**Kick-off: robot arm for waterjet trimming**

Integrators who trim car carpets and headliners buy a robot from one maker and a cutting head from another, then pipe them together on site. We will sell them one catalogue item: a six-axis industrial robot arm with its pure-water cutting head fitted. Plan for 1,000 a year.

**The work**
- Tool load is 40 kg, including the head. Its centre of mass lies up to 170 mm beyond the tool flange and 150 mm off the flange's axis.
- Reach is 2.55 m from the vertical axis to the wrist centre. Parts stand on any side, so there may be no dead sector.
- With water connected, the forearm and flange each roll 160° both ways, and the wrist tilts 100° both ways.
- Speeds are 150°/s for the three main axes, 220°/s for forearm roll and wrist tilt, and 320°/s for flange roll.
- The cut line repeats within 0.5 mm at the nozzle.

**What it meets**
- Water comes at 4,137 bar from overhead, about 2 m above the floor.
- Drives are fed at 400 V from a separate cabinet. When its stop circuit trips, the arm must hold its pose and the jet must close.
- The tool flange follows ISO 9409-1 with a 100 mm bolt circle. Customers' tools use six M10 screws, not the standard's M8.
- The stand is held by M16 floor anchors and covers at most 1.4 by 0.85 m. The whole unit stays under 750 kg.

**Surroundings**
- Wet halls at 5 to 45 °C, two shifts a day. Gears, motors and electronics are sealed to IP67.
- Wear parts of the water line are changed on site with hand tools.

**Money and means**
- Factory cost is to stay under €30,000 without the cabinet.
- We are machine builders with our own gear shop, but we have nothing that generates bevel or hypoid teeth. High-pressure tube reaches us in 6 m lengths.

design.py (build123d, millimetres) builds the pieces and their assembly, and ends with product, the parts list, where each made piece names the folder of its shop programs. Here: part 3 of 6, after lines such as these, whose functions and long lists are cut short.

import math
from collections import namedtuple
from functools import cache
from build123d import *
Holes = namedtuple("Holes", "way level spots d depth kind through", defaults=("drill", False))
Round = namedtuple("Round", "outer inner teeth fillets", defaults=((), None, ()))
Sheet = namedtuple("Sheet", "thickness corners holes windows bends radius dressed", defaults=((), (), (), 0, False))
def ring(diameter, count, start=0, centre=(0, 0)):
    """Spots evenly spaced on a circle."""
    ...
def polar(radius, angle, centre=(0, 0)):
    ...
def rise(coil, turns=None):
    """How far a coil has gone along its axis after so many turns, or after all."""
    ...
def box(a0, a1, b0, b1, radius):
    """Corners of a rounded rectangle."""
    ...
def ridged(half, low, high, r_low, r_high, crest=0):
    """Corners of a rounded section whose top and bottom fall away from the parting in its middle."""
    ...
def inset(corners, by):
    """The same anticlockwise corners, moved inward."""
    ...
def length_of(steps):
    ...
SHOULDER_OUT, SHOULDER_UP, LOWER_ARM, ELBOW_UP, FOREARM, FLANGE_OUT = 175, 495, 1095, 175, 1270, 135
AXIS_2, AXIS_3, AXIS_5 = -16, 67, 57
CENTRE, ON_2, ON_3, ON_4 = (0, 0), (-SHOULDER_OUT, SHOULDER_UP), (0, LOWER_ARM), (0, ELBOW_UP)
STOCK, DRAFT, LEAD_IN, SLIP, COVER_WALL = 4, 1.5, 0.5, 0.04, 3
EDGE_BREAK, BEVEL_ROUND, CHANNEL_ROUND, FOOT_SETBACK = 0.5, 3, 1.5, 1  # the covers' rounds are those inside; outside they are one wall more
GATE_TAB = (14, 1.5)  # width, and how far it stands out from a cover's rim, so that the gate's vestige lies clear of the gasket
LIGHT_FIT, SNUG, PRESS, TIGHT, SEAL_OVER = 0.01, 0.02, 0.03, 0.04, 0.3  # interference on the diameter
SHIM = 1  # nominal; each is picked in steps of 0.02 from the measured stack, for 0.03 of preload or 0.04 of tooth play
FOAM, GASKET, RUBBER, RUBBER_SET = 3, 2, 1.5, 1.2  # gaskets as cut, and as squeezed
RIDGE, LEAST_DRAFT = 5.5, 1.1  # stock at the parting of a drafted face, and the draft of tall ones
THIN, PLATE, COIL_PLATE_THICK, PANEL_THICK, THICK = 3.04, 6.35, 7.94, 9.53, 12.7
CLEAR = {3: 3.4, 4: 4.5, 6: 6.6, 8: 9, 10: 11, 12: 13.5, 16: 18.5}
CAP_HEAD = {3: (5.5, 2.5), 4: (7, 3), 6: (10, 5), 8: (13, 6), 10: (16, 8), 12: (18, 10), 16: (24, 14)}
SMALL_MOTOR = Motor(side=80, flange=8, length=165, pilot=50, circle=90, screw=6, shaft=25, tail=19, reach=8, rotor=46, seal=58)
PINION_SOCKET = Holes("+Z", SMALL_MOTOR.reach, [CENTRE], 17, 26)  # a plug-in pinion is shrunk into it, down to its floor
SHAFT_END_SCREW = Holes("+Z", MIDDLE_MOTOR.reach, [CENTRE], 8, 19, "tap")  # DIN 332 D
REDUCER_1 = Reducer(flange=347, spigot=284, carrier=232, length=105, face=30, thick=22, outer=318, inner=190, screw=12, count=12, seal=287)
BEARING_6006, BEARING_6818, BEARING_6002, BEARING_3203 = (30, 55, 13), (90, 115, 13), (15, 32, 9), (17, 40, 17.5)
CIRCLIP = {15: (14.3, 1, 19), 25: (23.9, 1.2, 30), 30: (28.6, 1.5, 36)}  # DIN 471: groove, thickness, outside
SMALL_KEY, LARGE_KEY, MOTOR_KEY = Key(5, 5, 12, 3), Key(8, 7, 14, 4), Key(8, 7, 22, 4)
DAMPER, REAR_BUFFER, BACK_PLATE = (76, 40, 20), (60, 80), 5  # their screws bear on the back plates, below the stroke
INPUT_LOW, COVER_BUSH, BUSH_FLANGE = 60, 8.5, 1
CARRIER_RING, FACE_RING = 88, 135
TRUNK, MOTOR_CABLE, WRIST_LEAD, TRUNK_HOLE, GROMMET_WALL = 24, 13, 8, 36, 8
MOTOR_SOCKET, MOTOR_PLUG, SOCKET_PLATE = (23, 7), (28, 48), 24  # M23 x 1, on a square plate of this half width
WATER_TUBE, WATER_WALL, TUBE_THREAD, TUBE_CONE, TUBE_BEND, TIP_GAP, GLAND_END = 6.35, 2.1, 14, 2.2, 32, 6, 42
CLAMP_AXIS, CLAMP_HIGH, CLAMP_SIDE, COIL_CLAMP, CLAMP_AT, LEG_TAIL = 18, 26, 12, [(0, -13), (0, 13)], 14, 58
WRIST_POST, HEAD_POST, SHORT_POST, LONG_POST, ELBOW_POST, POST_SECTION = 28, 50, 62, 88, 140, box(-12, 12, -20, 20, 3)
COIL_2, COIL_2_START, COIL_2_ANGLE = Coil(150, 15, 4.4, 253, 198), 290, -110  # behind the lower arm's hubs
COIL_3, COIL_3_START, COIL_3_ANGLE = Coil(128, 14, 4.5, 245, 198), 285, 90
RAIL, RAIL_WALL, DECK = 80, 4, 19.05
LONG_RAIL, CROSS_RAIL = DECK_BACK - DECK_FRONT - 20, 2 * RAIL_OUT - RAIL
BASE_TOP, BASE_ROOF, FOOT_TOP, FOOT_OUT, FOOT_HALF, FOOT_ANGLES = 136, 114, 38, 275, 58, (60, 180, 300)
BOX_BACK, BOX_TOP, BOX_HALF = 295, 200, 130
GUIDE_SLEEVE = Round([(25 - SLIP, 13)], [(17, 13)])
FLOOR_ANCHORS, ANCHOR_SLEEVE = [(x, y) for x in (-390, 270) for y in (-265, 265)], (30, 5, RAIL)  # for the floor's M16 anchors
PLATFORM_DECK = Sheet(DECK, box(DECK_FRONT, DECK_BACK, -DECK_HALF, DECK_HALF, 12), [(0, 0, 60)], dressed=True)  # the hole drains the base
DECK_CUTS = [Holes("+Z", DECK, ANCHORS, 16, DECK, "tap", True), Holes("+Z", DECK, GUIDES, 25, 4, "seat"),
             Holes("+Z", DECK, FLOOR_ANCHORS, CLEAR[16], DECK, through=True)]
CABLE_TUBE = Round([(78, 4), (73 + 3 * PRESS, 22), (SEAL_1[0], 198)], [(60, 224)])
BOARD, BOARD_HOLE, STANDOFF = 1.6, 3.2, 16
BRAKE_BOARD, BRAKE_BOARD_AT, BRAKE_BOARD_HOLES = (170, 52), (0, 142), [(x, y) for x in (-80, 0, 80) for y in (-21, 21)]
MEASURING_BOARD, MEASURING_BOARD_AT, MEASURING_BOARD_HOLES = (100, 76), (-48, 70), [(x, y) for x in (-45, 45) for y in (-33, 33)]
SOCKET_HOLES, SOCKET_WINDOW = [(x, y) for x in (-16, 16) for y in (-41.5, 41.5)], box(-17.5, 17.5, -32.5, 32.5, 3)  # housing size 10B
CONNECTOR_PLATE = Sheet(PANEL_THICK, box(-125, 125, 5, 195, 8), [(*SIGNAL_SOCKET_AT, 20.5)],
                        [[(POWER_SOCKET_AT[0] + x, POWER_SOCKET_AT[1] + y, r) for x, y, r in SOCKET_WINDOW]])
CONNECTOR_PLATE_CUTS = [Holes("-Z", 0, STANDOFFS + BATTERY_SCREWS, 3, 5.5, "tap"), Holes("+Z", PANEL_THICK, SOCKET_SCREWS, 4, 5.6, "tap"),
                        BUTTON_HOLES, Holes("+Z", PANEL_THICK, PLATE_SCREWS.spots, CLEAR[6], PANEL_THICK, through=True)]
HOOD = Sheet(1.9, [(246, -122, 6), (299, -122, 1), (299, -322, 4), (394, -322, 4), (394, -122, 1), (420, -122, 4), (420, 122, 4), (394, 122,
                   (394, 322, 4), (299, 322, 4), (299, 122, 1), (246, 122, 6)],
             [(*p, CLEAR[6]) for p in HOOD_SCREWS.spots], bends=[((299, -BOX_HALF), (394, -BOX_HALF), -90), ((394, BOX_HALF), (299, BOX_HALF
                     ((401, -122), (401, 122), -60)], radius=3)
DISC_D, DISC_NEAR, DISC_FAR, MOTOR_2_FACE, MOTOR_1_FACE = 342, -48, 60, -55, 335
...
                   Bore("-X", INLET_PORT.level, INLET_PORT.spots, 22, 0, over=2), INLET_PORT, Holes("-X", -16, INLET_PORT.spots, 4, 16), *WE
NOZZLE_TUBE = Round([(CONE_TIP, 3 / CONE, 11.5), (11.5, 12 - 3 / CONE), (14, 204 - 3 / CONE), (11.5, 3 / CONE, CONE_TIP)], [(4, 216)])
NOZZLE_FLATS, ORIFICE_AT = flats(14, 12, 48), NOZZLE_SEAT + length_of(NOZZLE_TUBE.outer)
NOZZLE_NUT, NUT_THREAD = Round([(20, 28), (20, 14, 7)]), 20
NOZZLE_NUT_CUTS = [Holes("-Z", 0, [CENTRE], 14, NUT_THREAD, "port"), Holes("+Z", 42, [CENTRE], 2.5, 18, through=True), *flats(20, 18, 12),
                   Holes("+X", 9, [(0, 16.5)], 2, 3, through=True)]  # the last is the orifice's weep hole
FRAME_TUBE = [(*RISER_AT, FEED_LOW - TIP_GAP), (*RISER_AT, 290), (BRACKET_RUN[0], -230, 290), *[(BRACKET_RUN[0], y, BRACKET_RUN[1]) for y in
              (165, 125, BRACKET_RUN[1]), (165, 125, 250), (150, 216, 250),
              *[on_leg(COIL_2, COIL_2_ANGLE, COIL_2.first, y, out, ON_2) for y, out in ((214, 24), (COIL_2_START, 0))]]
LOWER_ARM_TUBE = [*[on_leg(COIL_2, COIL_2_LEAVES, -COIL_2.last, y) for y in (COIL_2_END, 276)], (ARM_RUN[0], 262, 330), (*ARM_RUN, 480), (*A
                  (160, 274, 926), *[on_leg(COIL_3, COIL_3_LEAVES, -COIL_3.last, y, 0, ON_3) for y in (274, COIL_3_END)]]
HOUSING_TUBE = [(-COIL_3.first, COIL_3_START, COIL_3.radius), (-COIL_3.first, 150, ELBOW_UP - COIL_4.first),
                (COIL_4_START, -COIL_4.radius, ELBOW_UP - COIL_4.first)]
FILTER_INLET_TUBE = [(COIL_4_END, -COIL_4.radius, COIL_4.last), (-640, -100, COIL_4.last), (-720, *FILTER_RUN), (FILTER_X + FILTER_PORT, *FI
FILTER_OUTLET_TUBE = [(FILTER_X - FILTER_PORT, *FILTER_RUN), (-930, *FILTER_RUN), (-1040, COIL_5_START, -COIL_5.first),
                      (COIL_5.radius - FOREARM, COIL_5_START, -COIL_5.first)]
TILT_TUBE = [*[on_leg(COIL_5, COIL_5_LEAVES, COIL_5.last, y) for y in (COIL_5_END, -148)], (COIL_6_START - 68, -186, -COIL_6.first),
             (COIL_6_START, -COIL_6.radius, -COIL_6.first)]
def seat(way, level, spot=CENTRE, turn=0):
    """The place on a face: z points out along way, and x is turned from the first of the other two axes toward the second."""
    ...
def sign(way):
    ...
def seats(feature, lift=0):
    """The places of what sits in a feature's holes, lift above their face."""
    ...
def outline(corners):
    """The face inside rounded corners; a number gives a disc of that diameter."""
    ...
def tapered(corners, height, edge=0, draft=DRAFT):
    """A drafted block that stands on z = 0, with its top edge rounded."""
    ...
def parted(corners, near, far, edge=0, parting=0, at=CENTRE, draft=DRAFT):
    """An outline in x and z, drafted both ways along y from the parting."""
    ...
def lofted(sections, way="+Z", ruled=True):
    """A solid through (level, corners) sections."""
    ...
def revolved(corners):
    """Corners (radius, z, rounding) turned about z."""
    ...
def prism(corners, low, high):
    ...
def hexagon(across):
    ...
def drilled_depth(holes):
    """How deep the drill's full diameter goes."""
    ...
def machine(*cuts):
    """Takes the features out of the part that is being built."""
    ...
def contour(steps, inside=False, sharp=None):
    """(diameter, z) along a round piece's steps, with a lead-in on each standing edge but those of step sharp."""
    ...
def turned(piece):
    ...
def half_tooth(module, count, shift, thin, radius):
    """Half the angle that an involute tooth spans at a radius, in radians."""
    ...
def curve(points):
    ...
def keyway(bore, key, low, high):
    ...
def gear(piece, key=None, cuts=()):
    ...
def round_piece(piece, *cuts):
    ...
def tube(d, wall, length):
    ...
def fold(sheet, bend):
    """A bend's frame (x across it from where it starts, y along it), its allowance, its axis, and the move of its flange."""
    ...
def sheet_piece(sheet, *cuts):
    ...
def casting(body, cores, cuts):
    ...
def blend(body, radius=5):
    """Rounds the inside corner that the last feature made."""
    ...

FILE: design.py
def tubular_shaft_cores():
    with BuildPart() as core:
        add(revolved(SHAFT_ROOM))
        add(seat("+X", NECK_POST.level, NECK_POST_AT) * tapered(box(-14, 14, -27, 27, 12), 24, 4, 10), mode=Mode.SUBTRACT)
        add(seat("+X", NECK_POST.level, (0, NECK_POST_AT[1])) * tapered(NECK_PAD, NECK_WALL, draft=45), mode=Mode.SUBTRACT)
    return [core.part]


def make_tubular_shaft():
    return casting(turned(TUBULAR_SHAFT), tubular_shaft_cores(), TUBULAR_SHAFT_CUTS)


def forearm_body():
    flare = [(-990, ridged(46, -46, 46, 34, 34)), (-1008, ridged(62, -54, 54, 36, 36)), (-1026, inset(WRIST_SECTION, 6)), (-1032, WRIST_SECTION),
             (FOREARM_FRONT - 10, WRIST_SECTION)]
    with BuildPart() as forearm:
        add(lofted([(x, ridged(half, -half, half, r, r)) for x, half, r in FOREARM_ROWS], "+X", ruled=False))
        add(lofted(flare, "+X"))
        blend(forearm, 10)
        add(seat("-X", FOREARM_BACK) * revolved([(0, -10, 0), (JOINT_D / 2, -10, 0), (JOINT_D / 2, 20, 3), (70, 24, 10), (56, 42, 0), (0, 42, 0)]))
        blend(forearm, 10)
        add(parted(box(FOREARM_FRONT - RIDGE, FOREARM_BACK + RIDGE, -120, 120, 0), -120, 120), mode=Mode.INTERSECT)
        add(parted(box(-853, -813, -6, 34, 8), FILTER_SCREW.level - STOCK, -30, parting=-30))
        blend(forearm)
        for z in (-64, 64):
            add(parted(box(-1040, -1011, z - 13, z + 13, 6), -42, 42, 4))
    return forearm.part


def forearm_cores():
    with BuildPart() as core:
        add(lofted([(x, inset(ridged(half, -half, half, r, r), FOREARM_WALL)) for x, half, r in FOREARM_ROWS], "+X", ruled=False))
        add(seat("-X", 0) * revolved([(0, 497, 0), (50, 500, 0), (50, 580, 0), (20, 600, 0), (20, 1100, 0), (0, 1102, 0)]))
        add(seat("+Y", -50, FILTER_SCREW.spots[0]) * tapered(30, 14, 4, 15), mode=Mode.SUBTRACT)
    return [core.part]


def make_forearm():
    return casting(forearm_body(), forearm_cores(), FOREARM_CUTS)


def wrist_housing_body():
    r = CHEEK_R
    side = [(-r, -r, r - 1), (38, -r, r - 5), (72, -WAIST, 20), (140, -WAIST, 60), (200, 4 - WRIST_HIGH, 0), (200, WRIST_HIGH - 4, 0),
            (140, WAIST, 60), (72, WAIST, 20), (38, r, r - 5), (-r, r, r - 1)]
    with BuildPart() as housing:
        add(lofted([(86, ridged(86, -56, 56, 30, 30)), (182, WRIST_SECTION), (WRIST_BACK + 10, WRIST_SECTION)], "+X"))
        add(parted(box(0, WRIST_BACK + RIDGE, -120, 120, 0), -120, 120), mode=Mode.INTERSECT)
        add(parted(side, -84, 84))
        add(parted(2 * r - 5, -CHEEK_FACE - STOCK, -80, parting=-80))
        add(parted(2 * r - 5, 80, CHEEK_FACE + STOCK, parting=80))
        add(parted(box(-22, 22, -14, 14, 6), WRIST_POST_SCREWS.level - STOCK, -80, parting=-80, at=WRIST_POST_AT))
        add(parted(32, 104, WRIST_PLUG.level + STOCK, parting=104, at=WRIST_PLUG.spots[0]))
        blend(housing)
    return housing.part


def wrist_housing_cores():
    scoop = [(-125, -120, 0), (WRIST_SEAT - 3, -120, 0), (WRIST_SEAT - 3, -52, 4), (102, -52, 16), (FORK_ROOT, -28, 16), (FORK_ROOT, 28, 16),
             (102, 52, 16), (WRIST_SEAT - 3, 52, 4), (WRIST_SEAT - 3, 120, 0), (-125, 120, 0)]
    cheek = [(0, 0, 0), (48, 0, 0), (48, CROWN_FLOOR + STOCK, 0), (74, CROWN_FLOOR + STOCK, 0), (74, CHEEK_FACE + STOCK, 0),
             (72, 120, 0), (0, 120, 0)]
    with BuildPart() as fork:
        add(parted(scoop, -FORK_GAP, FORK_GAP))
        add([seat("-X", 0, spot) * prism(44, -FORK_ROOT - 4, 6 - SIDE_SHAFT_TIP) for spot in SIDES], mode=Mode.SUBTRACT)  # walls round the pinions
        for way in ("+Y", "-Y"):
            add(seat(way, 0) * revolved(cheek))
    with BuildPart() as gear_room:
        add(Plane.YZ * prism(ridged(93, -32, 32, 29, 29), GEAR_FLOOR + STOCK, 290))
        add(parted(box(0, 280, -120, 120, 0), -120, 120), mode=Mode.INTERSECT)
        add(Plane.YZ * prism(box(-32, 32, -30, 30, 12), 104, 180))
        add([seat("+X", 0, spot) * prism(28, 102, 180) for spot in SIDES])
    return [fork.part, gear_room.part]


def make_wrist_housing():
    return casting(wrist_housing_body(), wrist_housing_cores(), WRIST_HOUSING_CUTS)


def tilt_housing_body():
    with BuildPart() as housing:
        add(seat("-X", 0) * revolved([(0, -90, 0), (28, -90, 0), (29, -50, 10), (41, -32, 10), (41, 56, 20), (44, 72, 20), (44, 130, 0),
                                      (0, 130, 0)]))
        add(parted(box(-TILT_NOSE - 5, TILT_TAIL + 5, -60, 60, 0), -60, 60), mode=Mode.INTERSECT)
        add(parted(100, -TILT_HALF - STOCK, TILT_HALF + STOCK))
        add(parted(box(-TILT_NOSE - RIDGE, -96, -18, 18, 4), -90, 0))  # ear for the coil plate
    return housing.part


def tilt_housing_cores():
    with BuildPart() as core:
        add(seat("-X", 0) * revolved([(0, -106, 0), (17.5, -104, 0), (17.5, -34, 0), (34, -22, 6), (34, 148, 0), (0, 151, 0)]))
        add(parted(60, -72, 72))
    return [core.part]


def make_tilt_housing():
    return casting(tilt_housing_body(), tilt_housing_cores(), TILT_HOUSING_CUTS)


# ---- Moulded covers: the rim lies on z = 0


def channels(cover, grow):
    """The open channels down which the screws go."""
    middle = Vector(outline(cover.sections[0][1]).center())
    channel = lofted([(level, box(-half - grow, 60, -half - grow, half + grow, 7.5 + grow)) for level, half in ((-1, 8), (300, 14))])
    turns = [90 * round(math.degrees(math.atan2(y - middle.Y, x - middle.X)) / 90) for x, y in cover.screws]
    return [seat("+Z", 0, spot, turn) * channel for spot, turn in zip(cover.screws, turns)]


def domed(cover, wall):
    """The form that lies so deep under a cover's skin: a flowing loft with a bevel round its top, less the channels, with its edges rounded."""
    top = cover.sections[-1][0]
    sections = [(high - wall * (high / top) ** 4, inset(corners, wall)) for high, corners in cover.sections]
    with BuildPart() as dome:
        add([lofted(sections[:-1], ruled=False), lofted(sections[-2:])])
        fillet([edge for edge in dome.edges() if abs((edge @ 0).Z - (edge @ 1).Z) < 1 < (edge @ 0).Z], BEVEL_ROUND + COVER_WALL - wall)
        for channel in channels(cover, wall):
            add(channel, mode=Mode.SUBTRACT)
            fillet([edge for edge in dome.edges(Select.NEW) if (edge @ 0.5).Z > 1], CHANNEL_ROUND + COVER_WALL - wall)
    return dome.part


def cover_outside(cover):
    wide, proud = GATE_TAB
    with BuildPart() as outside:
        add(domed(cover, 0))
        add(tapered(inset(cover.sections[0][1], FOOT_SETBACK), COVER_WALL))  # the screws' feet
        add(seat("+Z", 0, cover.gate[:2], cover.gate[2]) * tapered(box(-proud, proud, -wide / 2, wide / 2, 1), COVER_WALL))
    return outside.part


def cover_room(cover):
    return domed(cover, COVER_WALL)


def cover_openings(cover):
    return [Pos(x, y) * prism(COVER_BUSH, 0, COVER_WALL) for x, y in cover.screws]


def moulding(outside, room, openings):
    with BuildPart() as cover:
        add(outside)
        add(room, mode=Mode.SUBTRACT)
        add(openings, mode=Mode.SUBTRACT)
    return cover.part


def rear_cover_forms():
    notch = Plane.XZ * prism(LEAD_NOTCH, -140, -110) & tapered(box(-100, 0, 118, 160, 0), 50, draft=SHUT_OFF)
    return cover_outside(REAR_COVER), cover_room(REAR_COVER), [*cover_openings(REAR_COVER), notch]


def elbow_cover_forms():
    return cover_outside(ELBOW_COVER), cover_room(ELBOW_COVER), cover_openings(ELBOW_COVER)


def shoulder_cover_forms():
    return cover_outside(SHOULDER_COVER), cover_room(SHOULDER_COVER), cover_openings(SHOULDER_COVER)


def make_rear_cover():
    return moulding(*rear_cover_forms())


def make_elbow_cover():
    return moulding(*elbow_cover_forms())


def make_shoulder_cover():
    with BuildPart() as cover:
        add(moulding(*shoulder_cover_forms()))
        machine(SHOULDER_COVER_PORT)
    return cover.part


def window_plug_forms():
    """A cap whose hollow skirt is squeezed into the window, with a bead behind the wall."""
    with BuildPart() as outside:
        add(tapered(inset(WINDOW, -6), 3, 2, 5))
        add(lofted([(-deep, inset(WINDOW, -over)) for deep, over in ((14, -0.5), (ARM_WALL + 3, 1.3), (ARM_WALL + 1, 1), (0, 1.2))]))
    return outside.part, Pos(0, 0, -14) * tapered(inset(WINDOW, 3), 14, draft=2)


def make_window_plug():
    outside, room = window_plug_forms()
    with BuildPart() as plug:
        add(outside)
        add(room, mode=Mode.SUBTRACT)
    return plug.part


def lead_seal_forms():
    """A wedge that the rear cover squeezes over its notch, on a plug for the way below it. It is slit to each hole at fitting."""
    with BuildPart() as outside:
        add(tapered(box(-27, 28, -30, 30, 6), 14, draft=2))
        add(Pos(0, 0, 9.1) * Rot(-2 * DRAFT, 0, 0) * prism(100, 0, 10), mode=Mode.SUBTRACT)
        add(tapered(inset(LEAD_WAY, -0.8), 10, draft=2).mirror(Plane.XY))
    return outside.part, [Pos(*spot, -10) * tapered(WRIST_LEAD, 22, draft=1) for spot in LEAD_HOLES]


def make_lead_seal():
    outside, holes = lead_seal_forms()
    with BuildPart() as seal:
        add(outside)
        add(holes, mode=Mode.SUBTRACT)
    return seal.part


def cover_gasket(cover, window):
    return Sheet(FOAM, cover.sections[0][1], [(*p, COVER_BUSH) for p in cover.screws], [window])


REAR_GASKET = cover_gasket(REAR_COVER, [(-112, 138, 10), (-12, 134, 2), (-12, 146, 4), (12, 146, 4), (12, 134, 2), (112, 135, 10), (112, 272, 20),
                                        (88, 310, 20), (-88, 310, 20), (-112, 272, 20)])
ELBOW_GASKET = cover_gasket(ELBOW_COVER, inset(ELBOW_COVER.sections[0][1], 19))
SHOULDER_GASKET = cover_gasket(SHOULDER_COVER, [(side * x, side * y, 8) for side in (1, -1) for x, y in ((85, -54), (85, 54), (58, 86), (-58, 86))])


# ---- Gaskets and sheet pieces


def make_rear_gasket():
    return sheet_piece(REAR_GASKET)


def make_elbow_gasket():
    return sheet_piece(ELBOW_GASKET)


def make_shoulder_gasket():
    return sheet_piece(SHOULDER_GASKET)


def make_wrist_gasket():
    return sheet_piece(WRIST_GASKET)


def make_connector_plate():
    return sheet_piece(CONNECTOR_PLATE, *CONNECTOR_PLATE_CUTS)


def make_connector_hood():
    return sheet_piece(HOOD)


def make_shoulder_hub_cover():
    return sheet_piece(HUB_2_COVER)


def make_elbow_hub_cover():
    return sheet_piece(HUB_3_COVER)


def make_bearing_plate():
    return sheet_piece(BEARING_PLATE)


def make_riser_bracket():
    return sheet_piece(RISER_BRACKET, *RISER_BRACKET_CUTS)


def make_valve_plate():
    return sheet_piece(VALVE_PLATE, VALVE_PLATE_TAPS)

def make_coil_plate():
    return sheet_piece(COIL_PLATE, *COIL_PLATE_TAPS)


def make_head_arm():
    return sheet_piece(HEAD_ARM, HEAD_ARM_TAP)


def make_platform_deck():
    with BuildPart() as deck:
        add(sheet_piece(PLATFORM_DECK, *DECK_CUTS))
        with Locations(*seats(DECK_CUTS[-1])):
            CounterSinkHole(CLEAR[16] / 2, CLEAR[16] / 2 + EDGE_BREAK, DECK, 90)
    return deck.part


# ---- Turned pieces


def make_guide_sleeve():
    return round_piece(GUIDE_SLEEVE)


def make_cable_tube():
    return round_piece(CABLE_TUBE)


def make_stop_pin():
    return round_piece(STOP_PIN, *STOP_PIN_CUTS)


def make_stop_post():
    return round_piece(STOP_POST, STOP_POST_TAP, *STOP_FLATS)


def make_bearing_retainer():
    return round_piece(RETAINER, *RETAINER_CUTS)


def make_cone_spacer():
    return round_piece(CONE_SPACER)


def make_trunnion():
    return round_piece(TRUNNION, TRUNNION_SCREWS)


def make_tool_flange():
    return round_piece(FLANGE_SHAFT, TOOL_SCREWS, TOOL_DOWEL, FLANGE_END_SCREW, FLANGE_PIN)


def make_wrist_cover():
    return round_piece(WRIST_COVER, WRIST_COVER_HOLES)


def make_head_adapter():
    return round_piece(ADAPTER, *ADAPTER_CUTS)


def make_valve_body():
    return round_piece(VALVE_BODY, *VALVE_BODY_CUTS)


def make_nozzle_tube():
    return round_piece(NOZZLE_TUBE, *NOZZLE_FLATS)


def make_nozzle_nut():
    return round_piece(NOZZLE_NUT, *NOZZLE_NUT_CUTS)


# ---- Gears and shafts


def make_centre_gear():
    return gear(CENTRE_WHEEL, cuts=CENTRE_WHEEL_CUTS)


def make_axis_1_pinion():
    return gear(PINION_1, MOTOR_KEY)


def make_axis_4_pinion():
    return gear(WRIST_PINIONS[4])


def make_axis_5_pinion():
    return gear(WRIST_PINIONS[5])


def make_axis_6_pinion():
    return gear(WRIST_PINIONS[6])


def make_first_stage_gear():
    return gear(FIRST_WHEEL, SMALL_KEY)


def make_axis_4_gear():
    return gear(WHEEL_4, cuts=[WHEEL_4_SCREWS])


def make_axis_5_gear():
    return gear(WHEEL_5, SMALL_KEY)


def make_layshaft():
    return gear(LAYSHAFT, cuts=[LAYSHAFT_KEYS])


def make_layshaft_bracket():
    with BuildPart() as bracket:
        extrude(outline(box(-BRACKET_EYE, BRACKET_BACK, -BRACKET_EYE, BRACKET_EYE, 0)), BRACKET_HIGH)
        machine(*LAYSHAFT_BRACKET_CUTS)
    return bracket.part


def make_tube_gear():
    return gear(TUBE_GEAR, SMALL_KEY)


def make_rod_gear():
    return gear(ROD_GEAR, SMALL_KEY)


def make_side_gear():
    return gear(SIDE_GEAR, SMALL_KEY)


def make_pinion_shaft():
    return gear(SIDE_SHAFT, cuts=[SIDE_KEYS])


def crown_half_gap(radius, z):
    """Half the width of a crown wheel's gap, at that distance along it: what the pinion's tooth sweeps as it rolls through."""
    _, module, count, shift, thin = SIDE_SHAFT.teeth
    high = CROWN_BACK - z - SIDE_OUT
    swing = math.acos(min(1, 2 * high / SIDE_SHAFT.outer[0][0]))
    half = 0
    for _ in range(3):
        half = radius * math.tan(max(math.asin(high * math.tan(a) / math.hypot(radius, half))
                                     - (a - half_tooth(module, count, shift, -thin, high / math.cos(a))) / CROWN_RATIO
                                     for a in (swing * k / 60 for k in range(-60, 61))))
    return half


@cache
def crown_flanks(steps):
    """For four places along a gap, the points of its flank from the slot at its root to just above the tips."""
    flanks = []
    for radius in (CROWN_IN - 0.5 + (CROWN_OUT - CROWN_IN + 1) * k / 3 for k in range(4)):
        knee = next(z for z in (CROWN_ROOT + k / 100 for k in range(300)) if crown_half_gap(radius, z) > CROWN_SLOT / 2 + 0.1)
        flanks.append([Vector(radius, crown_half_gap(radius, z), z) for z in (knee + (CROWN_TIP + 0.2 - knee) * k / steps for k in range(steps + 1))])
    return flanks


def crown_gap():
    sections = []
    for flank in crown_flanks(8):
        other = [Vector(p.X, -p.Y, p.Z) for p in flank]
        slot = [other[0], *(Vector(flank[0].X, side * CROWN_SLOT / 2, CROWN_ROOT) for side in (-1, 1)), flank[0]]
        sections.append(Wire([*map(Edge.make_line, slot, slot[1:]), curve(flank), Edge.make_line(flank[-1], other[-1]), curve(other[::-1])]))
    return Solid.make_loft(sections)


def crown_wheel(piece, dish, key=None, cuts=()):
    pitch = 360 / CROWN_TEETH
    with BuildPart() as tooth:
        revolve(Plane.XZ * outline(box(CROWN_IN, CROWN_OUT, CROWN_ROOT, CROWN_TIP, 0)), Axis.Z, pitch)
        with Locations(Rot(0, 0, 0), Rot(0, 0, pitch)):
            add(crown_gap(), mode=Mode.SUBTRACT)
    with BuildPart() as wheel:
        add(turned(piece))
        add(revolved([(dish[0] / 2, dish[1], 0), (CROWN_IN, dish[1], 0), (CROWN_IN, CROWN_ROOT, 0), (CROWN_ROOM, CROWN_ROOT, 0),
                      (CROWN_ROOM, CROWN_TIP, 0), (dish[0] / 2, CROWN_TIP, 0)]), mode=Mode.SUBTRACT)
        machine(*cuts)
        if key:
            add(keyway(piece.inner[-1][0], key, 0, length_of(piece.outer)), mode=Mode.SUBTRACT)
    return wheel.part.fuse(*[Rot(0, 0, k * pitch) * tooth.part for k in range(CROWN_TEETH)], glue=True)


def make_axis_5_crown_gear():
    return crown_wheel(CROWN_5, CROWN_5_DISH, cuts=CROWN_5_CUTS)


def make_axis_6_crown_gear():
    return crown_wheel(CROWN_6, CROWN_6_DISH, LARGE_KEY, [PULLER_HOLES])


def on_back_cone(height, across=0):
    """A point at the large end of the mitre gear's teeth, height above the pitch cone. The cone's apex is the origin."""
    return Vector((MITRE_CONE + height) / math.sqrt(2), across, (MITRE_CONE - height) / math.sqrt(2))


def mitre_flank():
    """Points up one flank of the gap that lies on +x, at the large end."""
    count, points = MITRE_TEETH * math.sqrt(2), []
    for height in (-1.2, -0.8, -0.6, -0.35, -0.1, 0.2, 0.5, 0.85, 1.2):
        radius = MITRE_CONE + height * MITRE_MODULE
        angle = math.pi / count - half_tooth(MITRE_MODULE, count, 0, MITRE_THIN, radius)
        points.append(on_back_cone(radius * math.cos(angle) - MITRE_CONE, radius * math.sin(angle)))
    return points


def mitre_blank(hub):
    """The outer and inner contour, from the front face to the end of the hub."""
    tip, heel = on_back_cone(MITRE_MODULE), on_back_cone(MITRE_CONE - MITRE_BACK * math.sqrt(2))
    behind = [(hub.outer[0][0], 0), *contour(hub.outer)[2:]]
    land = [(MITRE_LAND, round(z, 2)) for z in (tip.Z * MITRE_LAND / 2 / tip.X, tip.Z + tip.X - MITRE_LAND / 2)]
    return ([(2 * tip.X * MITRE_FRONT / tip.Z, MITRE_FRONT), *land, (2 * heel.X, MITRE_BACK), *[(d, MITRE_BACK + z) for d, z in behind]],
            [(d, MITRE_FRONT + z) for d, z in contour(hub.inner, inside=True)])


def mitre_gear(hub, *cuts):
    flank, (outer, inner) = mitre_flank(), mitre_blank(hub)
    section = flank + [Vector(p.X, -p.Y, p.Z) for p in flank[::-1]]
    gap = Solid.make_loft([Wire.make_polygon([p * size for p in section]) for size in (0.6, 1.05)], True)
    with BuildPart() as wheel:
        add(revolved([(d / 2, z, 0) for d, z in outer + (inner[::-1] or [(0, outer[-1][1]), (0, MITRE_FRONT)])]))
        machine(*cuts)
        with PolarLocations(0, MITRE_TEETH, 180 / MITRE_TEETH):
            add(gap, mode=Mode.SUBTRACT)
    return wheel.part


def make_bevel_gear():
    return mitre_gear(BEVEL_HUB, BEVEL_PIN)


def make_cross_shaft():
    return mitre_gear(CROSS_SHAFT, CROSS_KEYS, CROSS_END_SCREW)


def make_drive_tube():
    return round_piece(DRIVE_TUBE, TUBE_KEYS)


def make_drive_rod():
    return round_piece(DRIVE_ROD, ROD_KEYS, ROD_DRAW_HOLE)


# ---- Sawn and wound pieces


def rail(length):
    with BuildPart() as part:
        with BuildSketch():
            RectangleRounded(RAIL, RAIL, 2 * RAIL_WALL)
            RectangleRounded(RAIL - 2 * RAIL_WALL, RAIL - 2 * RAIL_WALL, RAIL_WALL, mode=Mode.SUBTRACT)
        extrude(amount=length)
    return part.part


def make_long_rail():
    with BuildPart() as part:
        add(rail(LONG_RAIL))
        chamfer([edge for face in part.faces().filter_by(Axis.Z) for edge in face.edges()], EDGE_BREAK)
    return part.part


def make_cross_rail():
    return rail(CROSS_RAIL)


def make_anchor_sleeve():
    return tube(*ANCHOR_SLEEVE)


def make_riser():
    return tube(*RISER)


def make_riser_socket():
    return tube(*RISER_SOCKET)


def post(length):
    with BuildPart() as part:
        with BuildSketch():
            add(outline(POST_SECTION))
            with Locations(*COIL_CLAMP):
                Circle(CLEAR[6] / 2, mode=Mode.SUBTRACT)
        extrude(amount=length)
    return part.part


def make_wrist_post():
    return post(WRIST_POST)


def make_head_post():
    return post(HEAD_POST)


def make_short_post():
    return post(SHORT_POST)


def make_long_post():
    return post(LONG_POST)


def make_elbow_post():
    return post(ELBOW_POST)


def coned_tube(path, d=WATER_TUBE, wall=WATER_WALL):
    """High-pressure tube along a path, with a cone beyond each of its ends."""
    ends = Plane(path @ 0, z_dir=-(path % 0)), Plane(path @ 1, z_dir=path % 1)
    cone = revolved([(d / 2 - wall, 0, 0), (d / 2, 0, 0), (d / 2 - TUBE_CONE * CONE, TUBE_CONE, 0), (d / 2 - wall, TUBE_CONE, 0)])
    with BuildPart() as part:
        with BuildSketch(ends[0]):
            Circle(d / 2)
            Circle(d / 2 - wall, mode=Mode.SUBTRACT)
        sweep(path=path, is_frenet=True)
    return part.part.fuse(*[end * cone for end in ends], glue=True)


def make_feed_tube():
    return coned_tube(Wire([Edge.make_line((0, 0, TUBE_CONE), (0, 0, FEED[2] - TUBE_CONE))]), *FEED[:2])


def coil(size):
    """Wound about z from +x, with a straight leg at each end."""
    count = math.ceil(4 * size.turns)
    share, short = size.turns / count, TIP_GAP + TUBE_CONE
    levels = [rise(size, k * share) for k in range(count + 1)]
    winding = [Pos(0, 0, low) * Rot(0, 0, 360 * k * share) * Edge.make_helix((high - low) / share, high - low, size.radius)
               for k, (low, high) in enumerate(zip(levels, levels[1:]))]
    start, end = winding[0] @ 0, winding[-1] @ 1
    return coned_tube(Wire([Edge.make_line(start - Vector(0, size.first - short), start), *winding,
                            Edge.make_line(end, end + Vector(polar(size.last - short, 360 * size.turns + 90)))]))


def make_shoulder_coil():
    return coil(COIL_2)


def make_elbow_coil():
    return coil(COIL_3)


def make_forearm_coil():
    return coil(COIL_4)


def make_wrist_coil():
    return coil(COIL_5)


def make_head_coil():
    return coil(COIL_6)


def trimmed(corners, by):
    """The corners of a bent tube, with both ends cut back."""
    points = [Vector(*corner) for corner in corners]
    first, last = (a + (b - a).normalized() * by for a, b in (points[:2], points[:-3:-1]))
    return [first, *points[1:-1], last]


def bent_tube(corners):
    with BuildLine() as path:
        FilletPolyline(*trimmed(corners, TIP_GAP + TUBE_CONE), radius=TUBE_BEND)
    return coned_tube(path.wire())


def make_frame_tube():
    return bent_tube(FRAME_TUBE)


def make_lower_arm_tube():
    return bent_tube(LOWER_ARM_TUBE)


def make_housing_tube():
    return bent_tube(HOUSING_TUBE)


def make_filter_inlet_tube():
    return bent_tube(FILTER_INLET_TUBE)


def make_filter_outlet_tube():
    return bent_tube(FILTER_OUTLET_TUBE)


def make_tilt_tube():
    return bent_tube(TILT_TUBE)


def make_head_tube():
    return bent_tube(HEAD_TUBE)


# ---- Bought units. A motor's flange lies on z = 0 and its shaft points up


def motor_rooms(motor):
    """Where the winding, the brake and the resolver end, along z."""
    return 62 - motor.length, 32 - motor.length, 16 - motor.length


def make_motor_stator(motor):
    half, (winding, _, resolver) = motor.side / 2, motor_rooms(motor)
    flute = prism(box(motor.circle / 2 / math.sqrt(2) - motor.screw - 1, motor.side, motor.circle / 2 / math.sqrt(2) - motor.screw - 1, motor.side,
                      motor.screw), -motor.length, -motor.flange)
    with BuildPart() as stator:
        add(prism(box(-half, half, -half, half, 8), -motor.flange - 14, 0))
        add(prism(box(1 - half, half - 1, 1 - half, half - 1, 8), winding, 0))
        add(prism(box(-half, half, -half, half, 8), -motor.length, winding))
        chamfer(stator.faces().sort_by(Axis.Z)[0].edges(), 2)
        add(prism(motor.pilot - SLIP, 0, 3))
        with PolarLocations(0, 4):
            add(flute, mode=Mode.SUBTRACT)
        add(turned(Round([(motor.side - 30, winding - resolver), (motor.rotor + 1.5, -winding - 24), (motor.shaft + 0.1, 28)])).moved(Pos(0, 0,
                resolver)), mode=Mode.SUBTRACT)
        add(o_ring_groove(motor.seal), mode=Mode.SUBTRACT)
        machine(Holes("+Z", 0, ring(motor.circle, 4, 45), CLEAR[motor.screw], motor.flange))
        with Locations(motor_socket(motor)):
            add(prism(box(-SOCKET_PLATE, SOCKET_PLATE, -SOCKET_PLATE, SOCKET_PLATE, 5), -2, 1))
            add(prism(MOTOR_SOCKET[0], -2, MOTOR_SOCKET[1]))
            with GridLocations(2 * SOCKET_PLATE - 12, 2 * SOCKET_PLATE - 12, 2, 2):
                add(Pos(0, 0, 1) * make_screw(3, 2))
    return stator.part


def motor_socket(motor):
    """The keyed socket for power, brake and resolver."""
    return seat("-Z", -motor.length) if motor is SMALL_MOTOR else seat("+X", motor.side / 2, (0, 31 - motor.length))


def make_motor_plug():
    return round_piece(Round([(MOTOR_PLUG[0], MOTOR_PLUG[1] - 10), (22, 10)], [(MOTOR_SOCKET[0], MOTOR_SOCKET[1] - 1)]))


def make_motor_rotor(motor):
    winding, _, resolver = motor_rooms(motor)
    with BuildPart() as rotor:
        add(turned(Round([(motor.tail, winding - resolver), (motor.rotor, -winding - 25.1), (motor.shaft, 24.1 + motor.reach)])).moved(Pos(0, 0,
                resolver + 1)))
        if motor is SMALL_MOTOR:
            machine(PINION_SOCKET)
        else:
            add(seat("+X", motor.shaft / 2 - MOTOR_KEY.sunk, (0, motor.reach - 15)) * make_key(MOTOR_KEY))
            machine(SHAFT_END_SCREW)
    return rotor.part


def make_motor_brake(motor):
    winding, brake, _ = motor_rooms(motor)
    return washer(motor.tail + 0.2, motor.side - 30, brake, winding - 1)


def make_motor_resolver(motor):
    _, brake, resolver = motor_rooms(motor)
    return washer(motor.tail + 0.6, motor.side - 30, resolver + 1, brake - 2)


def make_reducer_case(reducer):
    """The output face is z = 0, and the motor lies toward +z."""
    bore, spigot, flange, low = reducer.carrier / 2 + 0.05, (reducer.spigot - SLIP) / 2, reducer.flange / 2, reducer.face - reducer.thick
    with BuildPart() as case:
        add(revolved([(bore, 6, 0), (spigot, 6, 0), (spigot, low, 0), (flange, low, 1), (flange, reducer.face, 1), (spigot, reducer.face, 0),
                      (spigot, reducer.face + 30, 0), (spigot - 5, reducer.face + 36, 0),
                      (spigot - 5, reducer.length, 1), (bore, reducer.length, 0), (bore, 80, 0), (bore - 10, 80, 0), (bore - 10, 36, 0),
                      (bore, 36, 0)]))
        add(Pos(0, 0, reducer.face) * o_ring_groove(reducer.seal), mode=Mode.SUBTRACT)
        machine(Holes("+Z", reducer.face, ring(reducer.outer, reducer.count), CLEAR[reducer.screw], reducer.thick))
    return case.part


def make_reducer_carrier(reducer, bore):
    r = (reducer.carrier - SLIP) / 2
    with BuildPart() as carrier:
        add(revolved([(0, 0, 0), (r, 0, 1), (r, 35.95, 0), (r - 10, 35.95, 0), (r - 10, 80.05, 0), (r, 80.05, 0), (r, reducer.length, 1),
                      (0, reducer.length, 0)]))
        add(prism(bore + 0.1, INPUT_LOW - 0.05, reducer.length), mode=Mode.SUBTRACT)
        if reducer is REDUCER_1:
            add([prism(74, 0, INPUT_LOW), prism(110.1, INPUT_LOW - 0.05, INPUT_LOW + 16.05), o_ring_groove(CARRIER_RING).mirror(Plane.XY)],
                mode=Mode.SUBTRACT)
        machine(Holes("-Z", 0, ring(reducer.inner, reducer.count), reducer.screw, 22))
    return carrier.part


def make_hollow_input():
    top = SLEEVE_TOP
    with BuildPart() as sleeve:
        add(Pos(0, 0, INPUT_LOW) * turned(Round([(110, 16), (100, top - INPUT_LOW - 30), (124, 14), (90 - SLIP, 6)], [(74, top - INPUT_LOW + 6)])))
        machine(Holes("+Z", top, CENTRE_WHEEL_SCREWS.spots, 6, 12))
    return sleeve.part


def make_input_gear(motor, motor_face):
    tip = motor_face - motor.reach
    with BuildPart() as shaft:
        add(prism(44, INPUT_LOW, tip + 36))
        add([prism(motor.shaft + SLIP, tip, tip + 36), prism(CLEAR[8], tip - 10, tip), prism(14, INPUT_LOW, tip - 10)], mode=Mode.SUBTRACT)
        add(keyway(motor.shaft, MOTOR_KEY, tip, tip + 36), mode=Mode.SUBTRACT)
    return shaft.part


def washer(bore, outside, low, high):
    with BuildPart() as part:
        with BuildSketch(Plane.XY.offset(low)):
            Circle(outside / 2)
            Circle(bore / 2, mode=Mode.SUBTRACT)
        extrude(amount=high - low)
    return part.part


def make_inner_ring(bore, outside, width):
    return round_piece(Round([(bore + 0.32 * (outside - bore), width)], [(bore, width)]))


def make_outer_ring(bore, outside, width):
    """With the rolling elements and their cage."""
    with BuildPart() as part:
        add(turned(Round([(outside, width)], [(outside - 0.32 * (outside - bore), width)])))
        add(washer(bore + 0.32 * (outside - bore) + 0.06, outside - 2, 0.8, width - 0.8))
    return part.part


def raceway(bore, outside, width, cup, z):
    """The radius of a tapered bearing's outer track at z. The cone's back is z = 0, and the cup's back is at the bearing's width."""
    return outside / 2 - (outside - bore) * (0.18 - 0.12 * (width - z) / cup)


def make_cone(bore, outside, width, cup):
    """With the rollers and their cage."""
    r, back, front = bore / 2, (3 * bore + outside) / 8, (6 * bore + outside) / 14
    rollers = [(raceway(bore, outside, width, cup, z) - 0.03, z, 0) for z in (width - cup, width - 2)]
    with BuildPart() as part:
        add(revolved([(r, 0, 1), (back, 0, 0), (back, width - cup, 0), *rollers, (front, width - 2, 0), (front, width, 0), (r, width, 0.3)]))
    return part.part


def make_cup(bore, outside, width, cup):
    front, back = ((raceway(bore, outside, width, cup, z), z, 0) for z in (width - cup, width))
    with BuildPart() as part:
        add(revolved([front, (outside / 2, width - cup, 0.3), (outside / 2, width, 1), back]))
    return part.part


def make_needle_bearing(bore, outside, width):
    return washer(bore + SLIP, outside, 0, width)


def make_circlip(d):
    groove, thick, outside = CIRCLIP[d]
    with BuildPart() as clip:
        add(washer(groove, outside, 0, thick))
        add(prism(box(0, outside, -1, 1, 0), 0, thick), mode=Mode.SUBTRACT)
    return clip.part


def make_lip_seal(bore, outside, width):
    a, b = bore / 2, (outside + SEAL_OVER) / 2
    with BuildPart() as seal:
        add(revolved([(a + 1, 0, 0), (b, 0, 0), (b, width, 0), (b - 2, width, 0), (b - 2, 2, 0), (a + 3, 2, 0), (a + 3, width - 1, 0),
                      (a, width - 1, 0), (a, width - 3, 0)]))
    return seal.part


def o_ring_groove(bore):
    return washer(bore - 0.6, bore + 7.4, -2.4, 0)


def make_o_ring(bore):
    with BuildPart() as o_ring:
        Torus(bore / 2 + 1.5, 1.5)
    return o_ring.part


def make_laid_o_ring(groove):
    w, h, r = groove.size
    path = outline(box(-w / 2, w / 2, -h / 2, h / 2, r)).outer_wire()
    with BuildPart() as o_ring:
        with BuildSketch(Plane(path @ 0, z_dir=path % 0)):
            Circle(1.25)
        sweep(path=path)
    return o_ring.part


def make_end_cap(d):
    with BuildPart() as cap:
        add(prism(d + SEAL_OVER, -7, 0))
        add(prism(d - 5, -7, -2), mode=Mode.SUBTRACT)
    return cap.part


def make_key(key):
    with BuildPart() as part:
        with BuildSketch():
            SlotOverall(key.length, key.width, rotation=90)
        extrude(amount=key.height)
    return part.part


@cache
def make_screw(d, length):
    head, key = CAP_HEAD[d]
    with BuildPart() as screw:
        add(revolved([(0, -length, 0), (0.4 * d, -length, 0), (d / 2, 0.1 * d - length, 0), (d / 2, 0, 0), (head / 2, 0, 0), (head / 2, 0.9 * d, 0),
                      (head / 2 - 0.1 * d, d, 0), (0, d, 0)]))
        add(prism(hexagon(key), 0.45 * d, d), mode=Mode.SUBTRACT)
    return screw.part


def make_end_screw():
    with BuildPart() as screw:
        add(revolved([(0, -25, 0), (4, -25, 0), (5, -24, 0), (5, -6.2, 0), (11.2, 0, 0), (0, 0, 0)]))
        add(prism(hexagon(6), -4.4, 0), mode=Mode.SUBTRACT)
    return screw.part


def make_end_washer():
    with BuildPart() as disc:
        add(revolved([(5.5, -7, 0), (17, -7, 0), (17, 0, 0), (11.2, 0, 0), (5.5, -5.7, 0)]))
    return disc.part


def make_mouth_bush():
    r = CABLE_TUBE.inner[0][0] / 2
    with BuildPart() as bush:
        add(revolved([(r - 2.5, -14, 0), (r + 0.05, -14, 0), (r + 0.05, 0, 0), (r + 6, 0, 0), (r + 6, 8, 2), (r - 2.5, 8, 6)]))
    return bush.part


def make_trunk_clamp():
    """A lined P-clip. The screw is at the origin, and the trunk runs along y beside it."""
    with BuildPart() as clip:
        add(prism(box(-9, TRUNK_EYE[0], -10, 10, 2), 0, 3))
        with Locations(seat("+Y", 0, TRUNK_EYE)):
            add(prism(TRUNK + 5, -10, 10))
            add(prism(TRUNK, -10, 10), mode=Mode.SUBTRACT)
        machine(Holes("+Z", 3, [CENTRE], CLEAR[6], 3))
    return clip.part


def make_conduit_strap():
    with BuildPart() as strap:
        add(washer(CONDUIT, CONDUIT + 2.6, -2.4, 2.4))
        add(prism(box(-4, 4, CONDUIT / 2 + 0.5, CONDUIT / 2 + 6, 1), -4, 4))
    return strap.part


def make_cover_bush(length):
    with BuildPart() as bush:
        add(washer(CLEAR[6], COVER_BUSH, 0, length))
        add(washer(CLEAR[6], 13, length, length + BUSH_FLANGE))
    return bush.part


def make_dowel(d=8, length=20):
    return round_piece(Round([(d, length)]))


def make_stud(d, length):
    return revolved([(0, -length, 0), (0.4 * d, -length, 0), (d / 2, 0.1 * d - length, 0), (d / 2, 0, 0), (0, 0, 0)])


def make_grommet(hole, wall, *ways):
    """Its head lies on z = 0 and its barb behind the wall; ways are x, y and the cable's diameter. The hole squeezes it onto the cables."""
    r, over = hole / 2, hole / 40
    with BuildPart() as grommet:
        add(revolved([(0, -wall - 6, 0), (r - 1, -wall - 6, 0), (r + over + 0.8, -wall - 1, 0), (r + over, -wall - 1, 0), (r + over, 0, 0),
                      (r + 4, 0, 0), (r + 4, 3, 2), (0, 3, 0)]))
        add([Pos(x, y) * prism(d, -wall - 6, 3) for x, y, d in ways], mode=Mode.SUBTRACT)
    return grommet.part


def make_ring_terminal():
    with BuildPart() as terminal:
        add(washer(CLEAR[6], 13, 0, 1))
        add(prism(box(5, 10, -2.5, 2.5, 0), 0, 1))
        add(Pos(8, 0) * prism(4.6, 0, 12))
    return terminal.part


def stud_fitting(thread, length, *stack):
    """A fitting that screws in at z = 0; stack is (outline, top) from there up."""
    with BuildPart() as fitting:
        add(prism(thread, -length, 0))
        for (_, low), (corners, high) in zip(((0, 0), *stack), stack):
            add(prism(corners, low, high))
    return fitting.part


def make_oil_plug(thread, head=31, key=10):
    with BuildPart() as plug:
        add(stud_fitting(thread, 12, (head, 8)))
        fillet(plug.faces().sort_by(Axis.Z)[-1].edges(), 2)
        add(prism(hexagon(key), 2, 8), mode=Mode.SUBTRACT)
    return plug.part


def make_relief_valve():
    return stud_fitting(10, 10, (hexagon(19), 10), (16, 30), (22, 42))


def make_air_coupling():
    """An elbow on a blind stud. The cell's hose goes on its side port, M16 x 1.5 with a 24 degree cone to ISO 8434-1."""
    with BuildPart() as coupling:
        add(stud_fitting(16, 16, (hexagon(32), 12), (42, 36), (hexagon(36), 48)))
        with Locations(seat("+X", 0, (0, 24))):
            add(prism(16, 0, 33))
            add(turned(Round([(7, 26), (9.3, 7, 12.3)])), mode=Mode.SUBTRACT)
        add(prism(6, 22, 48), mode=Mode.SUBTRACT)
    return coupling.part


def make_signal_socket():
    return stud_fitting(20, 14, (hexagon(27), 4), (23, 24))


def make_standoff():
    with BuildPart() as standoff:
        add(stud_fitting(3, 4.5, (hexagon(5.5), STANDOFF)))
        machine(Holes("+Z", STANDOFF, [CENTRE], 3, 9))
    return standoff.part


def make_power_socket():
    with BuildPart() as socket:
        add(prism(box(-21.5, 21.5, -46.5, 46.5, 4), 0, 5))
        add(prism(box(-17, 17, -32, 32, 3), -24, 29))
        add(prism(box(-15, 15, -29, 29, 2), 12, 29), mode=Mode.SUBTRACT)
        machine(Holes("+Z", 5, SOCKET_HOLES, CLEAR[4], 5))
    return socket.part


def make_battery():
    with BuildPart() as pack:
        add(prism(box(-8, 8, -24, 24, 3), 0, 4))
        add(prism(box(-17, 17, -15, 15, 6), 0, 54))
        machine(Holes("+Z", 4, [(0, -20), (0, 20)], CLEAR[3], 4))
    return pack.part

def make_push_button():
    with BuildPart() as button:
        add(prism(box(-6, 6, -6, 6, 1), 0, 4))
        add(prism(7, 4, STANDOFF + PANEL_THICK + 3))
    return button.part


def make_button_boot():
    """It stands clear of the plunger all round, and has a thin roof 1 above its tip."""
    low = -PANEL_THICK
    with BuildPart() as boot:
        add(revolved([(4.4, low - 2, 0), (5.8, low - 2, 0), (6.8, low, 0), (6.2, low, 0), (6.2, 0, 0), (8.5, 0, 0), (8.5, 4.8, 1.5), (0, 4.8, 0), (0, 4, 0),
                      (6.8, 4, 0), (6.8, 2, 0), (4.4, 2, 0)]))
    return boot.part


def board(size, holes):
    return sheet_piece(Sheet(BOARD, box(-size[0] / 2, size[0] / 2, -size[1] / 2, size[1] / 2, 0), [(*p, BOARD_HOLE) for p in holes]))


def make_brake_release_board():
    return board(BRAKE_BOARD, BRAKE_BOARD_HOLES)


def make_measurement_board():
    return board(MEASURING_BOARD, MEASURING_BOARD_HOLES)


def make_damper():
    with BuildPart() as damper:
        Box(*DAMPER, align=(Align.CENTER, Align.CENTER, Align.MIN))
        fillet(damper.edges().filter_by(Axis.Z), 8)
        with Locations((0, 0, DAMPER[2])):
            CounterBoreHole(CLEAR[8] / 2, 7.5, DAMPER[2] - BACK_PLATE)
    return damper.part


def make_rear_buffer():
    d, high = REAR_BUFFER
    with BuildPart() as buffer:
        Cylinder(d / 2, high, align=(Align.CENTER, Align.CENTER, Align.MIN))
        fillet(buffer.edges().sort_by(Axis.Z)[-1], 4)
        with Locations((0, 0, high)):
            CounterBoreHole(CLEAR[8] / 2, 7.5, high - BACK_PLATE)
    return buffer.part


def make_clamp_half(screws, side, cap):
    """The tube runs along x, side from the origin. The halves stand 1 apart, so that the screws draw them onto it; a lone screw has a heel behind it."""
    r, (low, high) = WATER_TUBE / 2, (CLAMP_AXIS, CLAMP_HIGH) if cap else (0, CLAMP_AXIS)
    with BuildPart() as half:
        add(prism(box(-12, 12, -20, 20 - side, 3), low, high))
        add(prism(box(-12, 12, -20, 5 if side else 20, 0), CLAMP_AXIS - 0.5, CLAMP_AXIS + 0.5), mode=Mode.SUBTRACT)
        add(seat("+X", 0, (-side, CLAMP_AXIS)) * revolved([(0, -12, 0), (r + 1, -12, 0), (r, -8, 12), (r, 8, 12), (r + 1, 12, 0), (0, 12, 0)]),
            mode=Mode.SUBTRACT)  # bell mouths, so that no edge bears on the tube
        machine(Holes("+Z", high, screws, CLEAR[6], high - low))
    return half.part


def gland_nut():
    """A gland nut with its collar, and a collet that grips plain tube behind the thread. The fitting's middle is the origin."""
    return prism(hexagon(16), GLAND_END - 14, GLAND_END) + prism(14, 10, GLAND_END)


def cone_port(d=WATER_TUBE, wall=WATER_WALL):
    """The passage, the cone seat and the room of a tube that comes down z, with a weep hole behind the seat."""
    r, bore, mouth = d / 2, d / 2 - wall, TIP_GAP + TUBE_CONE
    port = revolved([(0, -bore, 0), (bore, -bore, 0), (bore, mouth - wall / CONE, 0), (r, mouth, 0), (r, GLAND_END, 0), (0, GLAND_END, 0)])
    return port + seat("+Y", 0, (0, mouth + 1.2)) * prism(1.6, 0, 30)


UNION_PORTS = [seat("+X", 0), seat("+Y", 0)]
FILTER_PORTS = [seat(way, sign(way) * FILTER_PORT, (FILTER_SIDE, CLAMP_AXIS), 90 - 90 * sign(way)) for way in ("+X", "-X")]
SWIVEL_PORT, GLAND_PORT = seat("-Z", FEED_LOW + FEED[2] + TIP_GAP - RISER_TOP), Pos(0, 0, -2)


def make_union():
    with BuildPart() as union:
        add(prism(box(-11, 24, -11, 24, 2), -9.5, 9.5))
        with Locations(*UNION_PORTS):
            add(gland_nut())
        for port in UNION_PORTS:
            add(port * cone_port(), mode=Mode.SUBTRACT)
        Sphere(1.6, mode=Mode.SUBTRACT)
    return union.part


def make_filter():
    with BuildPart() as body:
        add(prism(box(-15, 15, -8, 22, 2), 0, BLOCK_HIGH))
        add(seat("+X", 0, (FILTER_SIDE, CLAMP_AXIS)) * prism(24, -48, 48))
        with Locations(*FILTER_PORTS):
            add(gland_nut())
            add(cone_port(), mode=Mode.SUBTRACT)
        add(seat("+X", 0, (FILTER_SIDE, CLAMP_AXIS)) * prism(6, -FILTER_PORT, FILTER_PORT), mode=Mode.SUBTRACT)
        machine(Holes("+Z", BLOCK_HIGH, [CENTRE], CLEAR[6], BLOCK_HIGH))
    return body.part


def make_solenoid_valve():
    with BuildPart() as valve:
        add(prism(box(-20, 20, -24, 24, 4), 0, BLOCK_HIGH))
        add(seat("-X", -20, (0, 13)) * prism(hexagon(17), 0, 14))
        machine(Holes("+Z", BLOCK_HIGH, SOLENOID_HOLES, CLEAR[6], BLOCK_HIGH))
    return valve.part


def make_solenoid_coil():
    with BuildPart() as winding:
        add(prism(box(20, 68, -20, 20, 6), 1, 42))
        add(prism(box(30, 60, -48, -20, 4), 7, 36))
    return winding.part


def make_collar():
    with BuildPart() as collar:
        add(turned(Round([COLLAR], [(RISER_D, COLLAR[1])])))
        add(prism(box(22, 36, -9, 9, 2), 2, COLLAR[1] - 2))
        add(prism(box(0, 40, -1, 1, 0), 0, COLLAR[1]), mode=Mode.SUBTRACT)
    return collar.part


def make_swivel():
    """Its skirt clamps over the riser's end at z = 0."""
    with BuildPart() as swivel:
        add(Pos(0, 0, -30) * turned(Round([(52, 34), (42, 50), (24, 16)], [(RISER_D, 30), (3.2, 70)])))
        add(SWIVEL_PORT * cone_port(*FEED[:2]), mode=Mode.SUBTRACT)
    return swivel.part


def make_feed_coupling():
    with BuildPart() as coupling:
        add([prism(hexagon(24), -22, 28), prism(hexagon(19), 28, GLAND_END), seat("-Z", 0) * gland_nut()])
        add([cone_port(*FEED[:2]), seat("-Z", 0) * cone_port()], mode=Mode.SUBTRACT)
    return coupling.part


def make_inlet_gland():
    """Its cone seats on the edge of the cross hole."""
    tip = -drilled_depth(INLET_PORT) - 0.4 / CONE
    with BuildPart() as gland:
        add(stud_fitting(14, 14, (12, 2), (hexagon(19), 22)))
        add(GLAND_PORT * gland_nut())
        add(Pos(0, 0, tip) * turned(Round([(3.2, 2.9 / CONE, 9), (9, 4)])))
        add([prism(2.1, tip, 0), GLAND_PORT * cone_port()], mode=Mode.SUBTRACT)
    return gland.part


def make_nut(d, across, thick):
    with BuildPart() as nut:
        add(prism(hexagon(across), 0, thick))
        add(prism(d, 0, thick), mode=Mode.SUBTRACT)
    return nut.part


def make_valve_actuator():
    """Air lifts the piston against its disc springs. It screws into the valve body at z = 0."""
    with BuildPart() as actuator:
        add(revolved([(0, -84, 0), (7, -84, 0), (7, -72, 0), (43, -72, 8), (43, 0, 3), (10, 0, 0), (10, 10, 0), (9, 10, 0), (9, STEM_SEAL_AT, 0),
                      (NEEDLE / 2 + 0.03, STEM_SEAL_AT, 0), (NEEDLE / 2 + 0.03, -30, 0), (35, -30, 0), (35, -44, 0), (0, -44, 0)]))
    return actuator.part


def make_valve_needle():
    with BuildPart() as needle:
        add(prism(69.9, -42, -30))
        add(Pos(0, 0, -30) * turned(Round([(NEEDLE, 30 + VALVE_SEAT - (NEEDLE - SEAT_BORE) / 2 / CONE), (NEEDLE, 0.7 / CONE, 0.6)])))
    return needle.part


def cone_seat(z, way):
    """(radius, z) from the tip of a tube's cone at z to the mouth of its seat."""
    return [(CONE_TIP / 2 - 0.5 * CONE, z - 0.5 * way, 0), (CONE_TIP / 2 + 2 * CONE, z + 2 * way, 0)]


def make_valve_seat():
    """A narrow land seals it against the body, and a flat vents that to the weep hole."""
    end, r = NOZZLE_SEAT - VALVE_SEAT, SEAT_BORE / 2
    with BuildPart() as insert:
        add(revolved([(r, 0, 0), (3.5, 0, 0), (6.2, 1, 0), (6.2, end + 2, 0), *cone_seat(end, 1)[::-1], (r, end - 3, 0)]))
        add(prism(box(-7, -5.7, -4, 4, 0), 0, end + 2), mode=Mode.SUBTRACT)
    return insert.part


def make_orifice():
    with BuildPart() as mount:
        add(revolved([(0.15, 0.5, 0), *cone_seat(0, -1), (6.2, -2, 0), (6.2, 4, 0), (0.6, 4, 0), (0.15, 1.5, 0)]))
    return mount.part


# ---- Where the links stand

BASE, OVER = Pos(0, 0, RAIL + DECK), Rot(180, 0, 0)
LOWER = BASE * Pos(-SHOULDER_OUT, 0, SHOULDER_UP) * Rot(0, -AXIS_2, 0)
UPPER = LOWER * Pos(0, 0, LOWER_ARM) * Rot(0, -AXIS_3, 0)
FORE = UPPER * Pos(0, 0, ELBOW_UP)
WRIST = FORE * Pos(-FOREARM, 0, 0)
TILT = WRIST * Rot(0, -AXIS_5, 0)
PANEL = BASE * seat("+X", BOX_BACK)
ARM_ON_TILT = seat("+Z", -HEAD_PLATE / 2, (-FLANGE_OUT - ADAPTER_THICK, 0), 180)
HEAD_ON_TILT = ARM_ON_TILT * fold(HEAD_ARM, HEAD_ARM.bends[0])[3] * seat("-Z", HEAD_PLATE + VALVE_BODY.outer[0][1], (HEAD_EYE, 0), 90)
ARM, HEAD = TILT * ARM_ON_TILT, TILT * HEAD_ON_TILT
INLET = (HEAD_ON_TILT * seats(INLET_PORT)[0] * GLAND_PORT).position
HEAD_TUBE = [(COIL_6_END, COIL_6.last, COIL_6.radius), (INLET.X, COIL_6.last, INLET.Z), tuple(INLET)]


def meshed(first, turn, line, second):
    """The turn at which the second gear meshes with the first; line leads from the first to the second."""
    return line + 180 + (180 + (line - turn) * first.teeth.count) / second.teeth.count


CROSS_TURN = 2.5 * 360 / MITRE_TEETH
# The rod gear's teeth stand in line with the tube gear's, so that side gear 1 slides through both
SIDE_TURNS = [AXIS_5 * CROWN_RATIO, -8 * 360 / SIDE_SHAFT.teeth.count - (AXIS_5 + CROSS_TURN) * CROWN_RATIO]
LAY_TURN = meshed(WHEEL_4, 0, LAYSHAFT_ANGLE, LAYSHAFT)
TUBE_TURN = meshed(SIDE_GEAR, SIDE_TURNS[0], 180, TUBE_GEAR)
ROD_TURN = meshed(SIDE_GEAR, SIDE_TURNS[1], 0, ROD_GEAR)
PINION_TURNS = [meshed(FIRST_WHEEL, LAY_TURN, MOTOR_4_ANGLE, WRIST_PINIONS[4]), meshed(WHEEL_5, TUBE_TURN, MOTOR_5_ANGLE, WRIST_PINIONS[5]),
                meshed(FIRST_WHEEL, ROD_TURN, MOTOR_6_ANGLE, WRIST_PINIONS[6])]
MIDDLE_MOTORS = [BASE * seat("-Z", MOTOR_1_FACE, MOTOR_1_AT, -90), UPPER * seat("+Y", MOTOR_3_FACE)]
LARGE_MOTOR_AT = BASE * seat("+Y", MOTOR_2_FACE, ON_2)
SMALL_MOTORS = [UPPER * seat("-X", CASE_BACK, at) for at in WRIST_MOTORS_AT]
PINIONS = [UPPER * seat("-X", CASE_BACK - SMALL_MOTOR.reach + PINION_SOCKET.depth, at, turn) for at, turn in zip(WRIST_MOTORS_AT, PINION_TURNS)]
INPUT_1 = BASE * seat("+Z", BASE_TOP, CENTRE, meshed(PINION_1, -90, 180, CENTRE_WHEEL))
WHEEL_1 = INPUT_1 * Pos(0, 0, WHEEL_1_LOW - BASE_TOP)
CASE_2, CASE_3 = BASE * seat("-Y", HUB_2_FACE, ON_2), UPPER * seat("-Y", HUB_3_FACE)
LAY = UPPER * seat("-X", CASE_FLOOR + BEARING_6002[2], LAYSHAFT_AT, LAY_TURN)
TUBE = FORE * seat("-X", TUBE_BACK, CENTRE, TUBE_TURN)
ROD = FORE * seat("-X", ROD_BACK, CENTRE, ROD_TURN)
NECK, NOSE_MOUTH, WHEEL_4_AT = FORE * seat("-X", SHAFT_BACK), FORE * seat("-X", NOSE_FRONT), FORE * seat("-X", WHEEL_4_BACK)
NECK_BEARINGS, LAY_BRACKET = [NOSE_MOUTH * OVER, NOSE_MOUTH * Pos(0, 0, -NOSE_SEAT)], UPPER * seat("+X", CASE_FRONT, LAYSHAFT_AT, LAYSHAFT_ANGLE)
SIDE_SHAFTS = [WRIST * seat("+X", 0, at, turn) for at, turn in zip(SIDES, SIDE_TURNS)]
CHEEKS = [WRIST * seat("+Y", 0), WRIST * seat("-Y", 0)]
CROWN_5_AT, TRUNNION_AT, FLANGE = TILT * seat("-Y", CROWN_BACK), TILT * seat("+Y", -CROWN_FLOOR - 4), TILT * seat("+X", -FLANGE_OUT)
CROSS, BEVEL = TILT * seat("-Y", 0, CENTRE, CROSS_TURN), FLANGE * seat("-Z", FLANGE_OUT)
VALVE_PLATE_AT, COIL_PLATE_AT, ADAPTER_AT = UPPER * seat("-Y", CASE_NEAR), TILT * seat("-Y", COIL_PLATE_Y), FLANGE * Pos(0, 0, -ADAPTER_THICK)
SOLENOID, FILTER = VALVE_PLATE_AT * Pos(*SOLENOID_AT, PLATE), FORE * seats(FILTER_SCREW)[0]
CROSS_BEARINGS = [CROSS * Pos(0, 0, MITRE_BACK + SHIM), CROSS * Pos(0, 0, CROWN_BACK - CROWN_6_HUB - SHIM) * OVER]
DAMPERS = [BASE * seat("+Y", DISC_FAR, CHIN_DAMPER.spots[0], 60), UPPER * seats(LOWER_DAMPER)[0], UPPER * seats(UPPER_DAMPER)[0]]
